**Kick-off: freestyle quadcopter frame**

FPV flying schools and clubs crash their quadcopters every week and pay for the repairs. They want a frame kit that is cheap to keep flying. We will sell it bare, 1,200 kits a year, at a works cost of about €22. They add the motors, electronics, cameras and battery.

**Size and mass**
- 5 inch (127 mm) propellers, motor diagonal 240 mm.
- Without propellers, battery, action camera and antennas it fits a case space 260 wide, 200 long and 65 mm high.
- At most 190 g with all its screws.

**What it carries** (720 g flying with a light action camera)
- Four motors of 35 g, each pulling up to 18 N. M3 threads on 16 x 16 or 16 x 19 mm that take 3 to 4 mm of screw; a shaft clip stands 1.5 mm out of the base.
- Two control boards, 13 mm high with grommets, on M3 squares of 30.5 or 20 mm.
- A video unit, 32 x 34 x 14 mm, on a 20 mm M3 square, covered but open to air.
- A flight camera 19 or 20 mm wide, with M2 side screws 8 mm apart, that tilts from 0 to 45°. A view 100° wide in plan must show no propellers.
- An action camera of up to 160 g on the usual two-finger joint with an M5 thumbscrew.
- A 220 g battery, 80 x 40 mm, under a 20 x 2 mm strap.
- A video antenna with a 3 mm stem, and either a dipole or two whips for the receiver.

**Use**
- After a crash, whatever carries one motor is replaced at the field within five minutes, with one hex key and the electronics left in place.
- It lands on grass and concrete in dry weather, and lies in cars that reach 60 °C.

We have a general workshop with machining, sheet cutting, sheet metal work and printing, and the usual suppliers of mouldings, castings, springs, turned parts and fasteners.

The designer's answer:

**What the flying and the crashing ask**

At full throttle four motors pull 72 N on 0.72 kg, which is 100 m/s². The battery then presses on its seat with 22 N and the action camera with at most 16 N. Each motor support is a cantilever with 18 N at its end. Crashes break things at no load I can state, so I make the exposed pieces cheap and quick to change.

**Keeping propellers out of the picture**

A square X with a 240 mm diagonal puts the motors 85 mm out and 85 mm ahead and behind. Seen from a camera pivot 56.5 mm ahead of centre, the front discs begin 26° off the axis, so any view wider than about 53° shows them. I move the front motors sideways and back, to 99.5 mm out and 47.5 mm ahead. The rear ones go to 98.5 mm out and 88 mm behind. The discs now begin about 55° off the axis. The diagonal is √(198² + 135.5²) = 240 mm, and neighbouring discs on one side clear each other by 135.5 − 127 = 8.5 mm.

**Four loose arms or one cross**

A one-piece cross has no joints and would be lighter. One broken end then means stripping the whole craft, which fails the five-minute repair. I use four separate arms, clamped between a bottom and a middle plate.

Two M3 screws from below hold each arm. They run into press nuts in the middle plate, because loose nuts at the roots' inner ends would lie out of reach under the boards. With the screws out, the arm slides out along its own length.

At full thrust a rear arm works on the clamp with 18 N x 97 mm. Over about 25 mm of root that is a couple of 70 N. A screw at 0.6 N m clamps with about 1,000 N (0.6 / (0.2 x 0.003)).

The arm holes are 3.1 mm. The rear screws stand 17.9 mm apart, so a motor can shift about 0.6 mm to either side; 3.2 mm holes would double that. A star-shaped key in the middle stops each root and shares a blow with the screws. It is 5 mm thick against the arms' 5.5, so the plates grip the arms and not the key.

**Laminate: price against stiffness**

Carbon-epoxy plate is the stiff choice, but it costs several times as much as phenolic laminate, and ten pieces in each kit are cut from plate. At €22, with schools breaking arms weekly, I choose phenolic throughout. It also neither conducts under bare boards nor screens the antennas.

The price is flex. A rear arm 5.5 mm thick and about 11.5 mm wide bends 18 x 97³ / (3 x 7,000 x 159) ≈ 5 mm at full thrust, and about 0.5 mm in hover. Its stress is low: 18 x 86 / 60.5 ≈ 26 MPa where the neck is 12 mm wide. At 4 mm thick it would bend about 13 mm. At 8 mm the four arms, about 50 g together, would gain some 23 g and use up the mass limit.

**Two bays under one deck**

Stacking the video unit on the control boards would raise everything above by at least 14 mm, to 74 mm, and miss the 65 mm case. The video unit therefore gets its own bay behind the boards, on a tail of the middle plate.

The deck stands 22 mm above the middle plate. Stack screws 22 mm long reach 19.5 mm into that space and end 2.5 mm under the deck. At 20 mm they would end 0.5 mm under it, and the deck, which bends 0.6 mm at full thrust, would touch them. Less two 2.4 mm nuts, 14.7 mm remain for boards and grommets. The screws fit either square. Their heads are sunk into the plate's underside, where the arms trap them; holes through arms and bottom plate admit a hex key.

The front standoffs run 30 mm from the bottom plate straight to the deck, past the middle plate. The rear ones are 22 mm long.

**Nose, battery and tail**

Two 2 mm plates stand 22 mm apart and hold the flight camera. Each has a pivot hole and an arc slot of 8 mm radius over 45°. They are 0.04 mm taller than the standoffs, so the deck clamps them. Camera tilt, here and on the action camera, is set by hand and held by screw friction; nothing on the frame is driven.

The deck is 2 mm thick. Deck and pad are closed over the stack screws of either square, because a crash could drive a screw through a window into the lithium battery. With 22 N in the middle of the 60.5 mm between standoffs, where the deck is 36.6 mm wide, the stress is 333 / 24.4 ≈ 14 MPa, and the deck bends 22 x 60.5³ / (48 x 7,000 x 24.4) ≈ 0.6 mm. A 2 mm rubber pad lifts the battery over screw heads 1.65 mm high. The strap goes round the deck's rear waist, through 2.5 mm left above the video cover.

**Making 1,200 kits**

Plates, arms and key are routed, which needs no tooling; inside corners are rounded to suit 1.5 to 2.5 mm cutters. The action camera mount, antenna mount and video cover are printed. The antenna mount's slits and sloping bores would need slides in a mould, which 1,200 a year would hardly repay. PETG stands 60 °C, where PLA softens.

The skids are different: 4,800 a year repay a simple mould, and they lie in the motor screws' clamp, where PETG would creep. They are PA6-GF30, 1.5 mm thick under the heads, so M3 x 10 screws enter the motor by 10 − 5.5 − 1.5 = 3 mm. The pad is scored and cut by laser from self-adhesive sheet.

Standoffs, press nuts, screws and cable ties are bought. Every screw has a 2 mm socket.

**Wires**

Motor wires are taped along the arms, and a slot in each front shoulder takes a releasable cable tie 3.6 mm wide. Two are to come with the kit, whose parts list still lacks them, because a plain tie has to be cut, and that needs a second tool. The battery lead leaves through a window in the deck. The receiver's antenna leads run forward in grooves under the tail mount.

**Assembly and repair**

1. Press the nuts into the middle plate and screw on the rear standoffs.
2. Turn it over; add stack screws, key, first arm and bottom plate.
3. Slide in the other arms, then tighten all eight arm screws.
4. Add front standoffs and skids, then video cover, antenna mount and camera plates.
5. Close with the deck, the action camera mount and the pad.

To change an arm, free the motor wires from their tape. At a front arm, open the cable tie too, as it stands in the root's way. Take out four motor screws and leave the motor on its wires. Then take out two arm screws and pull the arm. If it binds, ease the neighbouring screws a quarter turn.

**Check against the brief**

The frame can't be released before the flight and drop tests called for under the weak spots.

- Motor diagonal: met, 240 mm.
- Case space: met, about 233 x 175 x 60 mm.
- Mass: by estimate 161 g, or about 180 g with all motor and stack screws and the two ties. A complete kit must be weighed against the 190 g.
- Clear view: met, about 110° in plan.
- Motor patterns and shaft clip: met, slots from 16 to 19 mm and a recess 2 mm deep for the 1.5 mm clip.
- Screw depth: not surely met. The nominal 3 mm is the least allowed, and a short screw or thick arm misses it. The skid's plate must go down to 1 mm, which gives 3.5 mm.
- Boards: met, 14.7 mm. Video unit: met, room of 35 x 37 x 18 mm under a cover open at both ends.
- Flight camera: 45° of tilt, met. The 22 mm between plates call for spacers of 1 or 1.5 mm a side, which aren't in the model yet.
- Action camera, battery and antenna fits: met, with a 5.3 mm hole for the M5 screw, 2.5 mm for the 2 mm strap and a 3.2 mm bore for the 3 mm stem. Their hold in a crash: to be tested.
- 18 N per motor: met for a single pull, 26 MPa against the 100 MPa or so that phenolic laminate bears in bending. Fatigue isn't shown: arms must be cycled at 18 N, and the neck widened if they crack. Flex is the main weak spot.
- Arm change: electronics in place, met; one key, met, as the front ties open by hand. Five minutes, to be tested.
- Landing: met on flat concrete, where the lowest screw heads stay 3.8 mm off the ground; grass and hard landings are to be tested.
- 60 °C: PETG softens only near 80 °C, but the camera mount may creep under its screws and then needs metal sleeves in its holes. That, the pad's adhesive and the cover over a hot video unit are to be tested.
- €22: not costed; parts and machine time must be priced before release. Phenolic sheet, routing and printing serve it.

Weak spots, all still open:

- A rear arm with its motor will swing at roughly 50 Hz (3.7 N/mm, 0.04 kg), low enough to trouble the flight controller. Flight tests must show before release whether tuning copes. If not, the arms must be cut in carbon to the same outlines, at a higher price.
- The stack screws point at the lithium battery, and a crash that drives them into it can start a fire. Between them lie 2.5 mm of air, the deck and the pad. Drop tests must show before release whether that is enough. If not, the deck must go higher, for which the case leaves 65 − 60 = 5 mm, at the cost of a few grams.
- With the heaviest action camera and the battery right back on its pad, these two put the centre of mass about 10 mm ahead of the centre of thrust, so the front motors carry some 57 %. The same flights must show that enough control is left; otherwise the camera mount must move back toward the battery.

design.py (build123d, millimetres) builds the pieces and their assembly, and ends with product, the parts list, where each made piece names the folder of its shop programs. Its other words: bodies: what moves as one, the first standing still; joins: how the copies of a body hold; joints: a tree, each at 0 in the pose drawn; after: joints that move first; lifted: off the floor for this move; order: each copy with the way it comes from, and how far; show: about six seconds of the product at work; comes_out: pulls right out; part_of: the larger machine; carries: the load of its use; yearly: how many are made in a year; spec: the ratings, loads, sizes and flows of such a product; tools: tool points with their payload.

FILE: design.py
import math

from build123d import *


# Outlines are lists of corners (x, y, radius); of a symmetric one, the right half is given.
# A post is a standoff, and a cheek a camera plate.

# ---- Layout
FRONT_MOTOR, FRONT_ANGLE = (99.5, 47.5), 22.5
REAR_MOTOR, REAR_ANGLE = (98.5, -88), -41
NOSE_POST, CAGE_POST, BAY_POST, TAIL_POST = (12, 70), (12, 30), (15, -30.5), (16, -77)
FRONT_NUT, REAR_NUT = (24.5, 17.5), (21, -19.5)
FRONT_INNER_NUT, REAR_INNER_NUT = (4, 13.5), (4, -14)  # at the roots' ends, far from the outer ones
STACK, SMALL_STACK = 30.5, 20  # the standard squares of flight controllers

# ---- Thicknesses and levels
ARM_T, BOTTOM_T, TOP_T = 5.5, 2.5, 2
MIDDLE_T, KEY_T, CHEEK_T = 2.5, 5, 2
REAR_POST_H, SKID_H = 22, 8
FRONT_POST_H = ARM_T + MIDDLE_T + REAR_POST_H
Z_ARM = SKID_H
Z_BOTTOM = Z_ARM - BOTTOM_T
Z_MIDDLE = Z_ARM + ARM_T
Z_BAY = Z_MIDDLE + MIDDLE_T
Z_TOP = Z_BAY + REAR_POST_H
Z_DECK = Z_TOP + TOP_T

# ---- Fasteners
M3, M3_PITCH, M3_CORE, M3_HOLE, PRINTED_HOLE = 3, 0.5, 2.5, 3.2, 3.4
CLAMP_HOLE, CLAMP_MOUTH = 3.1, 3.7  # close on the arm screws, so that a knocked arm stays true
SINK_D = 6.8  # leaves an ISO 10642 M3 head just under the face
BUTTON_D, BUTTON_H, BUTTON_RIM, BUTTON_FLAT, SOCKET_AF, SOCKET_DEPTH = 5.7, 1.65, 0.25, 2.8, 2, 1.1
SUNK_D, TIP_CHAMFER = 6.72, 0.35
COLLAR_D, COLLAR_T = 6.9, 0.7  # ISO 7380-2
Z_SUNK = Z_MIDDLE + (SINK_D - SUNK_D) / 2
DECK_SCREW_L, MOUNT_SCREW_L, ARM_SCREW_L, MOTOR_SCREW_L, SUNK_SCREW_L = 8, 10, 12, 10, 8
STACK_SCREW_L = 22  # 19.5 stand in the bay, for a base nut, two boards on grommets and a top nut
POST_D, POST_THREAD, POST_DRILLED, POST_CHAMFER, POST_MOUTH = 5, 7, 9, 0.3, 3.2
DRILL_POINT = 140
NUT_D, NUT_FLANGE, NUT_CHAMFER = 5.5, 1, 0.2
NUT_SHANK_D, NUT_SHANK_L, NUT_HOLE, NUT_LEAD = 4.38, 2.2, 4.3, 0.25

# ---- Arms: x runs outward along the arm from the motor's axis
MOTOR_PAD = [(-19, 5, 22), (-7.5, 12.2, 4.5), (-0.5, 9.5, 10), (7, 10.5, 5), (18, 3, 4.5)]
FRONT_NECK = [(-80, 8, 0), (-60, 6, 150), (-27, 4.8, 30)]
REAR_NECK = [(-97, 7, 0), (-86, 6, 80), (-27, 4.8, 30)]
MOTOR_CIRCLES = 16, 19  # the standard 16 x 16 and 16 x 19 motor patterns
CLIP_RECESS_D, CLIP_RECESS_DEPTH = 8, 2  # clears the clip on the motor's shaft
TIP_HOLE_AT, TIP_HOLE_D = 12, 5.5
# The roots, in the frame's plan: from the arm's front edge to the key, and from the key to its rear edge
KEY_TIP, KEY_WAIST, KEY_TIP_R, KEY_SEAT_R, ROOT_CORNER_R = 12, 2.2, 0.8, 2, 2
ROOT_GAP = 0.02  # less than the screws' play, so that a root pushed home bears on the key
FRONT_ROOT = [(13, 21, 6), (ROOT_GAP, 17.5, 1.5)], [(15, ROOT_GAP, 3), (22.7, 10, 1.8), (25.3, 7.4, 1)]  # notched round the tie slot
REAR_ROOT = [(24.5, -12, 20), (14.5, -ROOT_GAP, 3)], [(ROOT_GAP, -16, 3), (8, -25.5, 4), (17.5, -27.5, 6)]

# ---- Lower plates
WAIST = [(31.5, 14, 3), (22, 2.5, 10), (22, -8, 12), (28, -20.5, 4)]
MIDDLE_NOSE = [(0, 27, 2), (7, 17.5, 2.5), (14, 24.5, 4), (27, 24.5, 4)]
MIDDLE_TAIL = [(19, -31.5, 6), (19, -81, 5), (14, -86.5, 3), (6.5, -86.5, 1.5), (2, -77.5, 2.8)]
BAY_WINDOW = [(0, -24.5, 1), (6.5, -29.5, 2), (6.5, -34, 2), (0, -39, 1)]
VIDEO_Y = -53
VIDEO_WINDOW = [(0, VIDEO_Y + 9, 1.5), (9, VIDEO_Y, 1.5), (0, VIDEO_Y - 9, 1.5)]
TIE_SLOT, TIE_SLOT_W = ((20.5, 5), (22.5, 7.5)), 2
TAIL_HOLE, TAIL_HOLE_D = (7.5, -78), 2.5
BOTTOM_NOSE = [(5, 69, 4), (9, 73.5, 2), (16, 73.5, 3.5), (16, 39, 10)]  # front edge
BOTTOM_TAIL = [(21, -29, 2), (12, -26, 6), (0, -32, 8)]
NOSE_WINDOW = [(0, 41, 2), (6.5, 49, 3), (6.5, 63, 2.5)]

# ---- Camera cage
CAGE_W = 22  # takes 19 and 20 wide micro cameras with spacers
CHEEK_Y = (NOSE_POST[1] + CAGE_POST[1]) / 2
CHEEK_X = (CAGE_W + CHEEK_T) / 2
CHEEK_NIP = 0.04  # taller than the standoffs, so that the deck screws clamp the camera plates
CHEEK_H = FRONT_POST_H + CHEEK_NIP
CHEEK = [(16.5, 0, 2), (16.5, CHEEK_H, 2), (-14, CHEEK_H, 1.5), (-8, CHEEK_H / 2, 12), (-14, 0, 1.5)]
TAB_L, TAB_H, TAB_R, RELIEF_R = 12, 1.9, 0.6, 0.9
TAB_SLOT_L, TAB_SLOT_W = 13.6, CHEEK_T + 0.05  # the round ends meet the tab's corners
PIVOT, M2_HOLE, TILT_R, TILT_RANGE = (6.5, CHEEK_H / 2), 2.2, 8, 45  # a 20 wide camera tilts clear of the nose standoffs

# ---- Top plate and battery pad
NOSE = [(0, 60, 0), (8, 60, 6), (8.7, 73.5, 3.3), (15.5, 73.5, 3.3)]
DECK_SIDE = [(17.5, 25, 4), (20.5, 15.5, 10), (18.3, 7, 12), (18.3, -3.5, 25), (22.5, -16.5, 7)]
DECK_NOTCH = [(2, -67.5, 3), (0, -67.5, 0)]
TOP_SHOULDER = [(15.5, 26.5, 1)]
TOP_TAIL = [(19.5, -25.5, 10), (19.5, -32, 5), (15.5, -38.5, 8), (15.5, -65.5, 5), (19.5, -69.5, 5), (19.5, -81.5, 3.5), (10.5, -81.5, 2)]
SPINE, WINDOW_R = 4.2, 0.8
DECK_WINDOWS = [[(SPINE, 26, WINDOW_R), (12, 20, 1), (SPINE, 7, WINDOW_R)],  # none over the stack screws, which point at the battery
                [(9.5, -37, WINDOW_R), (SPINE, -46.5, 8), (SPINE, -60.5, 3), (7.5, -64.5, 1.2), (9.5, -64.5, 1.2)]]
LEAD_WINDOW = [(0, -17.5, 2), (5.5, -25, 4), (2, -41, 1.8)]
LEAD_SLOT = (10.5, -75), (8.5, -73)
STUD_PITCH, STUD_ANGLE, GROOVES, GROOVE_W = 1.75, 45, 72, 0.7
PAD_T, GROOVE_DEPTH, GROOVE_FLOOR = 2, 0.3, 0.3  # the battery lies clear of the screw heads
PAD_NOSE = [(0, 34.5, 4), (7.5, 29, 6), (10, 25.5, 2.5)]
PAD_TAIL = [(18, -27.5, 6), (9, -27.5, 3), (9, -33.5, 2.5), (15.3, -37, 3.5), (15.3, -68.5, 2.5), (11, -68.5, 2), (6.5, -74.5, 1.2)]

# ---- Action camera mount: the standard three-finger joint with an M5 thumbscrew
MOUNT_EDGE_R = 0.8
MOUNT_T = 3
MOUNT_TAIL = [(15.5, 26, 3.3), (10, 26, 2.4), (7.5, 29.5, 6), (0, 35, 4)]
FINGER_Y, FINGER_R, FINGER_HOLE, FINGER_GAP, FINGER_EDGE_R = 46.5, 7.5, 5.3, 3.1, 0.5
FINGER_Z = 12.5
FINGER_WIDTHS, FINGERS_FROM = (4.4, 2.9, 3.6), -9.8
BOSS_L, BOSS_R = 3, 6
PLINTH = 1  # its height and the width of its slope
M5_NUT_AF, M5_NUT_DEPTH, M5_NUT_LEAD = 8.1, 4.7, 0.4  # as printed, a snug seat for an ISO 4032 M5 nut, 8 across flats, which the thumbscrew draws in

# ---- Antenna mount: z from the middle plate
SLEEVE_D = 9
SLEEVE_BORE, SLEEVE_LEAD = POST_D + 0.4, 0.3
SLEEVE_H = REAR_POST_H - 0.4  # shut in between the middle plate and the deck
WING = [(0, -88, 0), (5.5, -85.5, 0), (8, -82, 1), (13, -81.5, 1), (13.5, -77, 0), (20, -78.5, 0), (18.2, -84, 8), (17.5, -96, 0)]
WING_SIDE = [(-77, 12), (-92, 10.5), (-96, 8.5)]  # (y, z) along its top
WING_BEVEL = (18, -82), (14, -92)
HORN = [(3, -82.5, 1), (11, -95, 1.5), (9.5, -97, 1.5)]
HORN_FRONT, HORN_RIDGE, HORN_BACK = (-82.5, 13), (-88.5, 16.5), (-97, 9.5)  # (y, z)
AERIAL_D, AERIAL_SLIT = 3.2, 1.3  # the slit passes the thin coaxial cable of a U.FL lead
AERIAL_RISE = 35
LOOP_X, LOOP_W, LOOP_Y, LOOP_D = 16.2, 3.5, -94, 8
LOOP_Z, LOOP_BORE = 6.5, 3.2
DIPOLE_Y, THROAT_W, THROAT_LEAD = -93, 2.8, 0.3  # the dipole's rubber sleeves, 3 across, squeeze through the throat
HUB_L, HUB_W, FEED_W, FEED_H = 16, 4, 2, 2.5
SOCKET_FOOT, SOCKET_TOP, SOCKET_D, SOCKET_BORE = (15, -87.5, 5), (18.5, -92, 13.5), 4, 2  # heights and bore
WHIP_WAY_L, WHIP_WAY_W = 9, 2.4  # for a whip's coaxial lead, 1.13 across

# ---- Video unit cover
COVER_W, COVER_FRONT, COVER_END = 38, -31, -74.5
STRAP_ROOM = 2.5  # between roof and deck, for the battery strap and the lead's tie
COVER_H, COVER_WALL, COVER_EDGE = REAR_POST_H - STRAP_ROOM, 1.4, 0.4
COVER_EYE, COVER_EYE_EDGE = COVER_W - 2 * BAY_POST[0], 1.5
COVER_NOTCH = SLEEVE_D + 1  # the rear corners clear the antenna mount

# ---- Skid: z from the arm's underside
SKID = [(-9.5, 9.5, 2), (-7, 11.3, 3), (-0.5, 9, 10), (7, 10.4, 5), (17.8, 3, 4.4)]
SKID_T = 1.5  # leaves 3 of thread in the motor, short of its windings; without a skid the screws are M3 x 8
FOOT_D, SOLE_D, FOOT_CORE_D, KEEL_W, KEEL_FROM, DRAFT = 9, 7.5, 4, 2, -8, 2

UP = (Align.CENTER, Align.CENTER, Align.MIN)
DOWN = (Align.CENTER, Align.CENTER, Align.MAX)


def pair(*points):
    """Each point and its mirror image, left first."""
    return [(side * x, y) for x, y in points for side in (-1, 1)]


def square(side, y=0):
    return pair((side / 2, y + side / 2), (side / 2, y - side / 2))


def both_sides(half):
    """A whole outline from its right half."""
    corners = half + [(-x, y, r) for x, y, r in reversed(half) if x]
    return [(x, y, r) for x, y, r in corners if x or r]


def left(corners):
    return [(-x, y, r) for x, y, r in corners]


def shape(corners):
    """The sketch inside straight lines from corner to corner, each corner rounded by its radius."""
    with BuildSketch() as sketch:
        with BuildLine():
            FilletPolyline([(x, y) for x, y, _ in corners], radius=[r for _, _, r in corners], close=True)
        make_face()
    return sketch.sketch


def slot(ends, width):
    """A slot between two centres, and its mirror image."""
    (x0, y0), (x1, y1) = ends
    with BuildSketch() as slots:
        for side in (-1, 1):
            SlotCenterPoint((side * (x0 + x1) / 2, (y0 + y1) / 2), (side * x1, y1), width)
    return slots.sketch


def tab_slots():
    """The slots in which the camera plates stand."""
    with BuildSketch() as slots:
        with Locations(*pair((CHEEK_X, CHEEK_Y))):
            SlotOverall(TAB_SLOT_L, TAB_SLOT_W, rotation=90)
    return slots.sketch


def motor_slots():
    """Four radial slots from the small motor pattern to the large one."""
    with BuildSketch() as slots:
        with PolarLocations(sum(MOTOR_CIRCLES) / 4, 4, start_angle=45):
            SlotCenterToCenter((MOTOR_CIRCLES[1] - MOTOR_CIRCLES[0]) / 2, M3_HOLE)
    return slots.sketch


def deck_windows():
    return [shape(c) for window in DECK_WINDOWS for c in (window, left(window))] + [shape(both_sides(LEAD_WINDOW))]


def along_arm(points, motor, angle):
    """Points of the frame's plan in the coordinates of the right-hand arm."""
    c, s = math.cos(math.radians(angle)), math.sin(math.radians(angle))
    return [((x - motor[0]) * c + (y - motor[1]) * s, (y - motor[1]) * c - (x - motor[0]) * s, *more) for x, y, *more in points]


ARM_NUTS = pair(FRONT_NUT, FRONT_INNER_NUT, REAR_NUT, REAR_INNER_NUT)
FRONT_POSTS, REAR_POSTS = pair(NOSE_POST, CAGE_POST), pair(BAY_POST, TAIL_POST)


def arm(motor, angle, neck, root, nuts, hand):
    """An arm with its motor pad at the origin; hand is 1 on the right and -1 on the left."""
    ahead = 1 if angle > 0 else -1
    vee = [(0, KEY_TIP, ROOT_CORNER_R), (KEY_WAIST, KEY_WAIST, KEY_SEAT_R), (KEY_TIP, 0, ROOT_CORNER_R)]
    seat = [(x + ROOT_GAP, ahead * (y + ROOT_GAP), r) for x, y, r in vee[::ahead]]
    root = along_arm(root[0] + seat + root[1], motor, angle)
    edge = neck + MOTOR_PAD
    with BuildPart() as part:
        with BuildSketch():
            add(shape(edge[::-1] + root + [(x, -y, r) for x, y, r in edge]))
            add(motor_slots(), mode=Mode.SUBTRACT)
        extrude(amount=ARM_T)
        # Two holes for the arm screws; two more let a hex key through to a stack screw on either square, and are too small for its head
        with Locations(*along_arm(nuts + [(side / 2, ahead * side / 2) for side in (STACK, SMALL_STACK)], motor, angle)):
            Hole(CLAMP_HOLE / 2)
        with Locations((TIP_HOLE_AT, 0)):
            Hole(TIP_HOLE_D / 2)
        with Locations((0, 0, ARM_T)):
            Cylinder(CLIP_RECESS_D / 2, CLIP_RECESS_DEPTH, align=DOWN, mode=Mode.SUBTRACT)
        if hand < 0:
            mirror(about=Plane.XZ, mode=Mode.REPLACE)
    return part.part


def make_front_right_arm():
    return arm(FRONT_MOTOR, FRONT_ANGLE, FRONT_NECK, FRONT_ROOT, [FRONT_NUT, FRONT_INNER_NUT], 1)


def make_front_left_arm():
    return arm(FRONT_MOTOR, FRONT_ANGLE, FRONT_NECK, FRONT_ROOT, [FRONT_NUT, FRONT_INNER_NUT], -1)


def make_rear_right_arm():
    return arm(REAR_MOTOR, REAR_ANGLE, REAR_NECK, REAR_ROOT, [REAR_NUT, REAR_INNER_NUT], 1)


def make_rear_left_arm():
    return arm(REAR_MOTOR, REAR_ANGLE, REAR_NECK, REAR_ROOT, [REAR_NUT, REAR_INNER_NUT], -1)


def make_key():
    """A four-pointed star; each root is pushed home in one of its vees, which shares a blow on the arm's tip with the screws."""
    half = [(0, KEY_TIP, KEY_TIP_R), (KEY_WAIST, KEY_WAIST, KEY_SEAT_R), (KEY_TIP, 0, KEY_TIP_R), (KEY_WAIST, -KEY_WAIST, KEY_SEAT_R), (0, -KEY_TIP, KEY_TIP_R)]
    with BuildPart() as part:
        with BuildSketch():
            add(shape(both_sides(half)))
        extrude(amount=KEY_T)
    return part.part


def make_bottom_plate():
    with BuildPart() as part:
        with BuildSketch():
            add(shape(both_sides(BOTTOM_NOSE + WAIST + BOTTOM_TAIL)))
            add([shape(both_sides(NOSE_WINDOW)), slot(TIE_SLOT, TIE_SLOT_W), tab_slots()], mode=Mode.SUBTRACT)
        extrude(amount=BOTTOM_T)
        with Locations(*FRONT_POSTS, *square(STACK), *square(SMALL_STACK)):
            Hole(M3_HOLE / 2)
        with Locations(*[Location(at, (180, 0, 0)) for at in ARM_NUTS]):
            CounterSinkHole(CLAMP_HOLE / 2, CLAMP_MOUTH / 2, counter_sink_angle=90)
    return part.part


def make_middle_plate():
    with BuildPart() as part:
        with BuildSketch():
            add(shape(both_sides(MIDDLE_NOSE + WAIST + MIDDLE_TAIL)))
            add([shape(both_sides(BAY_WINDOW)), shape(both_sides(VIDEO_WINDOW)), slot(TIE_SLOT, TIE_SLOT_W)], mode=Mode.SUBTRACT)
        extrude(amount=MIDDLE_T)
        with Locations(*ARM_NUTS):
            Hole(NUT_HOLE / 2)
        with Locations(*square(SMALL_STACK, VIDEO_Y), *pair(TAIL_POST)):
            Hole(M3_HOLE / 2)
        with Locations(*pair(TAIL_HOLE)):
            Hole(TAIL_HOLE_D / 2)
        # Sunk from below, so that the arms slide past the heads; the stack screws fit either square
        with Locations(*[Location(at, (180, 0, 0)) for at in square(STACK) + square(SMALL_STACK) + pair(BAY_POST)]):
            CounterSinkHole(M3_HOLE / 2, SINK_D / 2, counter_sink_angle=90)
    return part.part


def make_top_plate():
    with BuildPart() as part:
        with BuildSketch():
            add(shape(both_sides(NOSE + TOP_SHOULDER + DECK_SIDE + TOP_TAIL + DECK_NOTCH)))
            add([*deck_windows(), slot(LEAD_SLOT, TIE_SLOT_W), tab_slots()], mode=Mode.SUBTRACT)
        extrude(amount=TOP_T)
        with Locations(*FRONT_POSTS, *REAR_POSTS):
            Hole(M3_HOLE / 2)
    return part.part


def make_camera_plate():
    """Lies flat: x toward the nose, y upward from the bottom plate."""
    with BuildPart() as part:
        with BuildSketch():
            add(shape(CHEEK))
            with Locations((0, CHEEK_H / 2)):
                RectangleRounded(TAB_L, CHEEK_H + 2 * TAB_H, TAB_R)
                with GridLocations(TAB_L + 2 * RELIEF_R, CHEEK_H, 2, 2):
                    SlotCenterToCenter(RELIEF_R, 2 * RELIEF_R, rotation=90, mode=Mode.SUBTRACT)
            SlotArc(Edge.make_circle(TILT_R, Plane(PIVOT), 180, 180 + TILT_RANGE), M2_HOLE, mode=Mode.SUBTRACT)
        extrude(amount=CHEEK_T)
        with Locations(PIVOT):
            Hole(M2_HOLE / 2)
    return part.part


def standoff(length):
    """Tapped M3 from both ends."""
    r, c = POST_D / 2, POST_CHAMFER
    point = M3_CORE / 2 / math.tan(math.radians(DRILL_POINT / 2))
    end = [(0, POST_DRILLED + point), (M3_CORE / 2, POST_DRILLED), (M3_CORE / 2, POST_THREAD), (M3 / 2, POST_THREAD),
           (M3 / 2, (POST_MOUTH - M3) / 2), (POST_MOUTH / 2, 0), (r - c, 0), (r, c)]
    with BuildPart() as part:
        with BuildSketch(Plane.XZ):
            Polygon(*end, *[(x, length - z) for x, z in reversed(end)], align=None)
        revolve(axis=Axis.Z)
    return part.part


def make_front_standoff():
    return standoff(FRONT_POST_H)


def make_rear_standoff():
    return standoff(REAR_POST_H)


def make_press_nut():
    """The flange stands on z = 0; the knurled shank below it bites into the laminate."""
    r, shank = NUT_D / 2, NUT_SHANK_D / 2
    with BuildPart() as part:
        with BuildSketch(Plane.XZ):
            Polygon((M3 / 2, -NUT_SHANK_L), (shank - NUT_LEAD, -NUT_SHANK_L), (shank, NUT_LEAD - NUT_SHANK_L), (shank, 0), (r, 0),
                    (r, NUT_FLANGE - NUT_CHAMFER), (r - NUT_CHAMFER, NUT_FLANGE), (M3 / 2, NUT_FLANGE), align=None)
        revolve(axis=Axis.Z)
    return part.part


def make_battery_pad():
    """Two crossing sets of vee grooves leave the studs that grip the battery; the outline lies at 45 degrees to them."""
    with BuildPart() as studded:
        with BuildSketch(Plane.XY.rotated((0, 0, STUD_ANGLE))):
            add(shape(both_sides(PAD_NOSE + DECK_SIDE + PAD_TAIL + DECK_NOTCH)))
            add(deck_windows(), mode=Mode.SUBTRACT)
        extrude(amount=PAD_T)
        for across in (Plane.XZ, Plane.YZ):
            with BuildSketch(across):
                with Locations((0, PAD_T - GROOVE_DEPTH)), GridLocations(STUD_PITCH, 0, GROOVES, 1):
                    Polygon((-GROOVE_FLOOR / 2, 0), (GROOVE_FLOOR / 2, 0), (GROOVE_W / 2, GROOVE_DEPTH), (-GROOVE_W / 2, GROOVE_DEPTH), align=None)
            extrude(amount=GROOVES * STUD_PITCH / 2, both=True, mode=Mode.SUBTRACT)
    with BuildPart() as part:
        add(studded.part, rotation=(0, 0, -STUD_ANGLE))
    return part.part


def finger_side(x, radius):
    """The side view of a finger at x: round at the top, and at its full width where it meets the base."""
    with BuildSketch(Plane.YZ.offset(x)) as side:
        with BuildLine():
            top = CenterArc((FINGER_Y, FINGER_Z), radius, 0, 180)
            Polyline(top @ 1, (FINGER_Y - FINGER_R, MOUNT_T), (FINGER_Y + FINGER_R, MOUNT_T), top @ 0)
        make_face()
    return side.sketch


def finger(x, width, boss):
    """Its rounded edges lead the camera's two fingers in; the boss holds the thumbscrew's nut."""
    with BuildPart() as part:
        extrude(finger_side(x, FINGER_R), amount=width, dir=(1, 0, 0))
        flanks = part.faces().filter_by(Axis.X).sort_by(Axis.X)[:1 if boss else 2]
        fillet([edge for flank in flanks for edge in flank.edges().sort_by(Axis.Z)[1:]], FINGER_EDGE_R)
        if boss:
            loft([finger_side(x + width, FINGER_R), finger_side(x + width + BOSS_L, BOSS_R)], ruled=True)
    return part.part


def make_camera_mount():
    starts = [FINGERS_FROM + sum(FINGER_WIDTHS[:k]) + k * FINGER_GAP for k in range(3)]
    end = starts[-1] + FINGER_WIDTHS[-1] + BOSS_L
    with BuildPart() as part:
        with BuildSketch():
            add(shape(both_sides(NOSE + MOUNT_TAIL)))
        extrude(amount=MOUNT_T)
        fillet(part.edges().group_by(Axis.Z)[-1], MOUNT_EDGE_R)
        with Locations(*FRONT_POSTS):
            Hole(PRINTED_HOLE / 2)
        for x, width in zip(starts, FINGER_WIDTHS):
            add(finger(x, width, boss=x == starts[-1]))
        # A sloping plinth ties the fingers' roots together and blends them into the base
        with BuildSketch(Plane.XY.offset(MOUNT_T)):
            with Locations(((FINGERS_FROM + end) / 2, FINGER_Y)):
                Rectangle(end - FINGERS_FROM + 2 * PLINTH, 2 * FINGER_R + 2 * PLINTH)
        extrude(amount=PLINTH, taper=45)
        with BuildSketch(Plane.YZ.offset(end)):
            with Locations((FINGER_Y, FINGER_Z)):
                RegularPolygon(M5_NUT_AF / 2, 6, major_radius=False, rotation=30)
        extrude(amount=-M5_NUT_DEPTH, mode=Mode.SUBTRACT)
        chamfer(part.edges(Select.LAST).group_by(Axis.X)[-1], M5_NUT_LEAD)
        with Locations(Location((0, FINGER_Y, FINGER_Z), (0, 90, 0))):
            Hole(FINGER_HOLE / 2)
    return part.part


def post_bores(places, height):
    """Bores that slide over the standoffs, with a lead-in at each end."""
    r, c = SLEEVE_BORE / 2, SLEEVE_LEAD
    with BuildPart() as bore:
        with BuildSketch(Plane.XZ):
            Polygon((0, 0), (r + c, 0), (r, c), (r, height - c), (r + c, height), (0, height), align=None)
        revolve(axis=Axis.Z)
    return [Location(at) * bore.part for at in places]


def ridged(plan, top):
    """A block with that half plan, whose top runs through the points (y, z) from front to rear."""
    with BuildPart() as block:
        with BuildSketch():
            add(shape(both_sides(plan)))
        extrude(amount=SLEEVE_H)
        with BuildSketch(Plane.YZ):
            Polygon((top[0][0], 0), *top, (top[-1][0], 0), align=None)
        extrude(amount=2 * TAIL_POST[0], both=True, mode=Mode.INTERSECT)
    return block.part


def make_antenna_mount():
    """Sleeves for the tail standoffs, two wings, a slit horn for the video aerial, and loops and sockets for the receiver's."""
    with BuildPart() as part:
        add(ridged(WING, WING_SIDE))
        for side in (-1, 1):
            a, b = (Vector(side * x, y, z) for (x, y), (_, z) in zip(WING_BEVEL, WING_SIDE))
            split(bisect_by=Plane(a, z_dir=(b - a).cross(Vector(1, 0, -side))), keep=Keep.BOTTOM)
        add(ridged(HORN, [HORN_FRONT, HORN_RIDGE, HORN_BACK]))
        with Locations(*pair(TAIL_POST)):
            Cylinder(SLEEVE_D / 2, SLEEVE_H, align=UP)
        # Loops for a dipole that lies across the tail, each on a 45 degree gusset
        with BuildSketch(Plane.YZ.offset(-LOOP_X), Plane.YZ.offset(LOOP_X)):
            with Locations((LOOP_Y, LOOP_Z)):
                Circle(LOOP_D / 2)
                Rectangle(LOOP_D / 2, LOOP_D / 2, rotation=-135, align=Align.MIN)
        extrude(amount=LOOP_W / 2, both=True)
        # Sockets for whip aerials, leaning out and back; a whip is threaded up from below, and its lead runs forward in a groove to the rear bay
        for side in (-1, 1):
            foot, top = (Vector(side * x, y, z) for x, y, z in (SOCKET_FOOT, SOCKET_TOP))
            with Locations(Plane(top, z_dir=top - foot)):
                Cylinder(SOCKET_D / 2, (top - foot).length, align=DOWN)
                Cylinder(SOCKET_BORE / 2, SLEEVE_H, align=DOWN, mode=Mode.SUBTRACT)
            with Locations(Plane((foot.X, foot.Y, 0), x_dir=(foot.X - top.X, foot.Y - top.Y, 0))):
                Box(WHIP_WAY_L, WHIP_WAY_W, FEED_H, align=(Align.MIN, Align.CENTER, Align.MIN), mode=Mode.SUBTRACT)
        # The dipole is pushed up, straight, into a channel that is open below; its hub lies in the pocket, and its feed runs forward in the groove
        with BuildSketch(Plane.YZ):
            with Locations((DIPOLE_Y, LOOP_Z)):
                Circle(LOOP_BORE / 2)
            with Locations((DIPOLE_Y, 0)):
                Rectangle(THROAT_W, LOOP_Z, align=(Align.CENTER, Align.MIN))
                Trapezoid(THROAT_W + 2 * THROAT_LEAD, THROAT_LEAD, 45, align=(Align.CENTER, Align.MIN))
        extrude(amount=LOOP_X + LOOP_W, both=True, mode=Mode.SUBTRACT)
        with Locations((0, DIPOLE_Y)):
            Box(HUB_L, HUB_W, LOOP_Z + HUB_W / 2, align=UP, mode=Mode.SUBTRACT)
            Box(FEED_W, TAIL_POST[1] - DIPOLE_Y, FEED_H, align=(Align.CENTER, Align.MIN, Align.MIN), mode=Mode.SUBTRACT)
        # The video aerial rises out of the middle of the horn's back; its cable drops in through the slit, and its stem is then pushed down the bore
        with Locations(Location((Vector(0, *HORN_RIDGE) + Vector(0, *HORN_BACK)) / 2, (90 - AERIAL_RISE, 0, 0))):
            Hole(AERIAL_D / 2)
            Box(AERIAL_SLIT, SLEEVE_H, 2 * SLEEVE_H, align=(Align.CENTER, Align.MIN, Align.CENTER), mode=Mode.SUBTRACT)
        add(post_bores(pair(TAIL_POST), SLEEVE_H), mode=Mode.SUBTRACT)
    return part.part


def make_video_cover():
    """A hood over the rear bay, open at both ends for air; its eyes slide down the bay standoffs and rise past the roof to the deck, which keeps it there."""
    length = COVER_FRONT - COVER_END
    middle = (0, COVER_END + length / 2)
    with BuildPart() as part:
        with Locations(middle):
            Box(COVER_W, length, COVER_H, align=UP)
        chamfer(part.edges().filter_by(Axis.Y).group_by(Axis.Z)[-1], COVER_EDGE)
        with Locations(middle):
            Box(COVER_W - 2 * COVER_WALL, length, COVER_H - COVER_WALL, align=UP, mode=Mode.SUBTRACT)
        with BuildSketch() as eyes:
            with Locations(*pair(BAY_POST)):
                Rectangle(COVER_EYE, COVER_EYE)
            chamfer(eyes.vertices(), COVER_EYE_EDGE)
        extrude(amount=SLEEVE_H)
        with Locations(*pair(TAIL_POST)):
            Box(COVER_NOTCH, COVER_NOTCH, COVER_H, align=UP, mode=Mode.SUBTRACT)
        add(post_bores(pair(BAY_POST), SLEEVE_H), mode=Mode.SUBTRACT)
    return part.part


def make_skid():
    """A plate under the motor pad, slotted like it, with a keel that runs out into a round foot under the tip."""
    with BuildPart() as part:
        with BuildSketch():
            add(shape(SKID + [(x, -y, r) for x, y, r in reversed(SKID)]))
            add(motor_slots(), mode=Mode.SUBTRACT)
        extrude(amount=-SKID_T)
        with BuildPart():
            with BuildSketch(Plane.XY.offset(-SKID_T)):
                with Locations((KEEL_FROM, 0)):
                    Rectangle(TIP_HOLE_AT - KEEL_FROM, KEEL_W, align=(Align.MIN, Align.CENTER))
            extrude(amount=SKID_T - SKID_H, taper=DRAFT)
            with BuildSketch(Plane.XZ):
                Polygon((KEEL_FROM, -SKID_T), (TIP_HOLE_AT - SOLE_D / 2, -SKID_H), (TIP_HOLE_AT, -SKID_H), (TIP_HOLE_AT, -SKID_T), align=None)
            extrude(amount=KEEL_W, both=True, mode=Mode.INTERSECT)
        # The foot is cored from its sole
        with Locations((TIP_HOLE_AT, 0, -SKID_H)):
            Cone(SOLE_D / 2, FOOT_D / 2, SKID_H - SKID_T, align=UP)
        with BuildSketch(Plane.XY.offset(-SKID_H)):
            with Locations((TIP_HOLE_AT, 0)):
                Circle(FOOT_CORE_D / 2)
        extrude(amount=SKID_H - SKID_T, taper=DRAFT, mode=Mode.SUBTRACT)
    return part.part


def screw(length, sunk=False):
    """M3 with a hexagon socket: ISO 7380, or ISO 10642 if sunk."""
    r, top = M3 / 2, 0 if sunk else BUTTON_H
    shank = [(0, top), (0, -length), (r - TIP_CHAMFER, -length), (r, TIP_CHAMFER - length)]
    with BuildPart() as part:
        with BuildSketch(Plane.XZ):
            with BuildLine():
                if sunk:
                    Polyline(*shank, (r, r - SUNK_D / 2), (SUNK_D / 2, 0), close=True)
                else:
                    Polyline((BUTTON_FLAT / 2, top), *shank, (r, 0), (BUTTON_D / 2, 0), (BUTTON_D / 2, BUTTON_RIM))
                    RadiusArc((BUTTON_D / 2, BUTTON_RIM), (BUTTON_FLAT / 2, top), -M3)
            make_face()
        revolve(axis=Axis.Z)
        with BuildSketch(Plane.XY.offset(top)):
            RegularPolygon(SOCKET_AF / 2, 6, major_radius=False)
        extrude(amount=-SOCKET_DEPTH, mode=Mode.SUBTRACT)
    return part.part


def make_deck_screw():
    return screw(DECK_SCREW_L)


def make_mount_screw():
    return screw(MOUNT_SCREW_L)


def make_arm_screw():
    return screw(ARM_SCREW_L)


def make_motor_screw():
    """Its collar spreads the clamp over the skid's slot."""
    with BuildPart() as part:
        add(screw(MOTOR_SCREW_L))
        with BuildSketch():
            Circle(COLLAR_D / 2)
            Circle(M3 / 2, mode=Mode.SUBTRACT)
        extrude(amount=COLLAR_T)
    return part.part


def make_sunk_screw():
    return screw(SUNK_SCREW_L, sunk=True)


def make_stack_screw():
    return screw(STACK_SCREW_L, sunk=True)


# Motor axes and arm directions, in the order front left, front right, rear left, rear right
MOTORS = pair(FRONT_MOTOR, REAR_MOTOR)
ARM_ANGLES = [180 - FRONT_ANGLE, FRONT_ANGLE, 180 - REAR_ANGLE, REAR_ANGLE]
PADS = [Location((*at, Z_ARM), angle) for at, angle in zip(MOTORS, ARM_ANGLES)]
FROM_BELOW = Rot(180, 0, 0)

if __name__ == "__main__":
    front_standoff, rear_standoff, press_nut, camera_plate, skid = make_front_standoff(), make_rear_standoff(), make_press_nut(), make_camera_plate(), make_skid()
    deck_screw, mount_screw, arm_screw, motor_screw = make_deck_screw(), make_mount_screw(), make_arm_screw(), make_motor_screw()
    sunk_screw, stack_screw = make_sunk_screw(), make_stack_screw()
    motor_holes = PolarLocations(MOTOR_CIRCLES[0] / 2, 4, start_angle=45).locations
    assembly = Compound(children=[
        Location((0, 0, Z_BOTTOM)) * make_bottom_plate(),  # Bottom plate-1
        Location((0, 0, Z_ARM)) * make_key(),  # Key-1
        PADS[0] * make_front_left_arm(),  # Front left arm-1
        PADS[1] * make_front_right_arm(),  # Front right arm-1
        PADS[2] * make_rear_left_arm(),  # Rear left arm-1
        PADS[3] * make_rear_right_arm(),  # Rear right arm-1
        Location((0, 0, Z_MIDDLE)) * make_middle_plate(),  # Middle plate-1
        Location((0, 0, Z_TOP)) * make_top_plate(),  # Top plate-1
        Location((0, 0, Z_DECK)) * make_battery_pad(),  # Battery pad-1
        Location((0, 0, Z_DECK)) * make_camera_mount(),  # Camera mount-1
        Location((0, 0, Z_BAY)) * make_antenna_mount(),  # Antenna mount-1
        Location((0, 0, Z_BAY)) * make_video_cover(),  # Video cover-1
        *[Plane.YZ.location * Location((y, Z_ARM, x - CHEEK_T / 2)) * camera_plate for x, y in pair((CHEEK_X, CHEEK_Y))],  # Camera plate
        *[Location((*at, Z_ARM)) * front_standoff for at in FRONT_POSTS],  # Front standoff
        *[Location((*at, Z_BAY)) * rear_standoff for at in REAR_POSTS],  # Rear standoff
        *[Location((*at, Z_BAY)) * press_nut for at in ARM_NUTS],  # Press nut
        *[pad * skid for pad in PADS],  # Skid
        *[Location((*at, Z_BOTTOM)) * FROM_BELOW * arm_screw for at in ARM_NUTS],  # Arm screw
        *[Location((*at, Z_SUNK)) * FROM_BELOW * stack_screw for at in square(STACK)],  # Stack screw
        *[Location((*at, Z_SUNK)) * FROM_BELOW * sunk_screw for at in pair(BAY_POST)],  # Sunk screw
        *[Location((*at, Z_BOTTOM)) * FROM_BELOW * deck_screw for at in FRONT_POSTS],  # Lower screw
        *[Location((*at, Z_MIDDLE)) * FROM_BELOW * deck_screw for at in pair(TAIL_POST)],  # Lower screw
        *[Location((*at, Z_DECK)) * deck_screw for at in REAR_POSTS],  # Deck screw
        *[Location((*at, Z_DECK + MOUNT_T)) * mount_screw for at in FRONT_POSTS],  # Mount screw
        *[pad * hole * Location((0, 0, -SKID_T)) * FROM_BELOW * motor_screw for pad in PADS for hole in motor_holes],  # Motor screw
    ])


def copies(name, count, first=1):
    return [f"{name}-{k}" for k in range(first, first + count)]


def made(names, material, finish):
    return {name: {"folder": name.lower().replace(" ", "_"), "material": material, "finish": finish} for name in names}


def bought(standard, length, **more):
    return {"bought": f"{standard} M3x{length}", "finish": "blackened steel", **more}


def thread(top, bottom, male=False):
    return {"male": male, "d": M3, "pitch": M3_PITCH, "from": [0, 0, top], "to": [0, 0, bottom]}


def bought_standoff(length, grams):
    return {"bought": f"aluminium round standoff M3 x {length:g}, female-female, outside {POST_D}", "material": "aluminium 6061-T6",
            "finish": "black anodised", "grams": grams, "threads": [thread(0, POST_THREAD), thread(length, length - POST_THREAD)]}


LAMINATE, CARBON = "phenolic laminate", "#666564 plastic"
FILAMENT, RED = "PETG", "#f5303a plastic"
NYLON = "PA6-GF30"  # the skids lie in the motors' clamp, and bear its pressure, heat and thread locker
ARMS = ["Front left arm", "Front right arm", "Rear left arm", "Rear right arm"]
ABOVE, BELOW = [0, 0, 1], [0, 0, -1]
BATTERY_KG, ACTION_CAMERA_KG, FLYING_KG = 0.22, 0.16, 0.72  # a six-cell pack; the whole craft
THRUST = 18  # the peak pull of a 2207 motor, N
CLIMB = 4 * THRUST / FLYING_KG  # at full throttle, m/s2

# The kit has no drives. What moves is the change of an arm: its two screws come out, and it slides from between the lower plates.
ARM_SCREWS = {"front left arm": (1, 3), "front right arm": (2, 4), "rear left arm": (5, 7), "rear right arm": (6, 8)}
UNSCREWED, PULLED = 360 * ARM_SCREW_L / M3_PITCH, 40


def arm_change(*arms):
    screws = [f"arm screw {k}" for name in arms for k in ARM_SCREWS[name]]
    moves = [(screws, UNSCREWED, 0.6), (arms, PULLED, 0.9), (arms, 0, 0.9), (screws, 0, 0.6)]
    return [{"move": dict.fromkeys(joints, to), "seconds": seconds} for joints, to, seconds in moves]


def arm_screws(name):
    return {"put": [f"Arm screw-{k}" for k in ARM_SCREWS[name.lower()]], "from": BELOW, "travel": 16}


product = {
    "name": "FPV freestyle quadcopter frame, 240 mm",
    "yearly": 1200,
    "part_of": "FPV quadcopter",
    "pieces": {
        **made(ARMS + ["Bottom plate", "Middle plate", "Top plate", "Camera plate", "Key"], LAMINATE, CARBON),
        **made(["Battery pad"], "rubber", "#57524f rubber"),
        **made(["Camera mount", "Antenna mount"], FILAMENT, RED),
        **made(["Skid"], NYLON, RED),
        **made(["Video cover"], FILAMENT, "#e2e0d4 plastic"),
        "Front standoff": bought_standoff(FRONT_POST_H, 1.3),
        "Rear standoff": bought_standoff(REAR_POST_H, 0.8),
        "Press nut": {"bought": f"knurled press nut M3 for laminates, flange {NUT_D}, for a {NUT_HOLE} hole", "material": "steel", "finish": "blackened steel",
                      "grams": 0.27, "threads": [thread(NUT_FLANGE, -NUT_SHANK_L)]},
        "Arm screw": bought("ISO7380", ARM_SCREW_L),
        "Deck screw": bought("ISO7380", DECK_SCREW_L),
        "Lower screw": bought("ISO7380", DECK_SCREW_L),
        "Mount screw": bought("ISO7380", MOUNT_SCREW_L),
        "Sunk screw": bought("ISO10642", SUNK_SCREW_L),
        # They clamp the skids once the buyer's motors are on, and only stand in their slots till then
        "Motor screw": bought("button head screw with collar, ISO 7380-2,", MOTOR_SCREW_L, hosted=True, material="steel", grams=0.8,
                              threads=[thread(0, -MOTOR_SCREW_L, male=True)]),
        "Stack screw": bought("ISO10642", STACK_SCREW_L, hosted=True),  # the arms trap their heads; the buyer's boards and stack nuts draw them tight
    },
    "bodies": {
        "frame": ["Bottom plate-1"],
        **{name.lower(): [f"{name}-1", f"Skid-{k + 1}", *copies("Motor screw", 4, first=4 * k + 1)] for k, name in enumerate(ARMS)},
        **{f"arm screw {k}": [name] for k, name in enumerate(copies("Arm screw", 8), 1)},
    },
    "joints": [
        # Each screw leaves its nut after about eight turns and is drawn out the rest of the way
        *[{"name": f"arm screw {k}", "type": "screw", "on": "frame", "moves": f"arm screw {k}", "at": [*at, Z_BAY], "axis": BELOW, "pitch": M3_PITCH,
           "range": [0, UNSCREWED], "comes_out": True, "lifted": True} for k, at in enumerate(ARM_NUTS, 1)],
        # A root has no play between the plates; if it binds, the screws next to it are eased a quarter turn
        *[{"name": name, "type": "slide", "on": "frame", "moves": name, "at": [*at, Z_ARM + ARM_T / 2], "axis": list(pad.x_axis.direction),
           "range": [0, PULLED], "comes_out": True, "lifted": True, "after": {f"arm screw {k}": UNSCREWED for k in screws}}
          for (name, screws), at, pad in zip(ARM_SCREWS.items(), pair(FRONT_NUT, REAR_NUT), PADS)],
    ],
    "show": arm_change("front left arm", "rear right arm") + arm_change("front right arm", "rear left arm"),
    "joins": [
        *[[nut, "Middle plate-1", "press"] for nut in copies("Press nut", 8)],
        ["Battery pad-1", "Top plate-1", "glue"],  # its self-adhesive back
    ],
    # The frame lies on its back while the arms and skids go on. The first arm is held until its screws have caught the bottom plate;
    # the others slide in between the plates, stop on the key and get their screws at once. All eight stay a quarter turn loose till the last is in.
    # Screws get thread locker and 0.6 N m, the motor screws 0.3; those on the printed camera mount go in dry and are only nipped up.
    "order": [
        {"put": ["Middle plate-1"]},
        {"put": copies("Press nut", 8), "from": ABOVE, "travel": 8},
        {"put": copies("Rear standoff", 4), "from": ABOVE, "travel": 10},
        {"put": copies("Sunk screw", 2) + copies("Lower screw", 2, first=5), "from": BELOW, "travel": 12},
        {"put": copies("Stack screw", 4), "from": BELOW, "travel": 25},
        {"put": ["Key-1"], "from": BELOW, "travel": 10},
        {"put": [f"{ARMS[0]}-1"], "from": BELOW, "travel": 10},
        {"put": ["Bottom plate-1"], "from": BELOW, "travel": 10},
        arm_screws(ARMS[0]),
        *[step for name, pad in zip(ARMS[1:], PADS[1:])
          for step in ({"put": [f"{name}-1"], "from": list(pad.x_axis.direction), "travel": PULLED}, arm_screws(name))],
        {"put": copies("Front standoff", 4), "from": ABOVE, "travel": 30},
        {"put": copies("Lower screw", 4), "from": BELOW, "travel": 12},
        {"put": copies("Skid", 4), "from": BELOW, "travel": 10},
        {"put": copies("Motor screw", 16), "from": BELOW, "travel": 16},
        {"put": ["Video cover-1"], "from": ABOVE, "travel": 25},
        {"put": ["Antenna mount-1"], "from": ABOVE, "travel": 25},
        {"put": copies("Camera plate", 2), "from": ABOVE, "travel": 35},
        {"put": ["Top plate-1"], "from": ABOVE, "travel": 10},
        {"put": copies("Deck screw", 4), "from": ABOVE, "travel": 12},
        {"put": ["Camera mount-1"], "from": ABOVE, "travel": 10},
        {"put": copies("Mount screw", 4), "from": ABOVE, "travel": 30},
        {"put": ["Battery pad-1"], "from": ABOVE, "travel": 25},
    ],
    "carries": [{"on": ["Battery pad-1"], "newtons": BATTERY_KG * CLIMB}, {"on": ["Camera mount-1"], "newtons": ACTION_CAMERA_KG * CLIMB}],
    "tools": [{"on": "Camera mount-1", "at": [0, FINGER_Y, Z_DECK + FINGER_Z], "payload_kg": ACTION_CAMERA_KG}],
    "spec": {
        "grams": 161,  # an estimate for the whole kit: 135 for the bare frame, and the pad and printed parts
        "loads": [{"on": f"{name}-1", "newtons": THRUST, "way": ABOVE, "at": [*at, Z_MIDDLE]} for name, at in zip(ARMS, MOTORS)],
        "mates": [["Middle plate-1", f"holes {STACK}"], ["Middle plate-1", f"holes {SMALL_STACK}"]],
    },
}
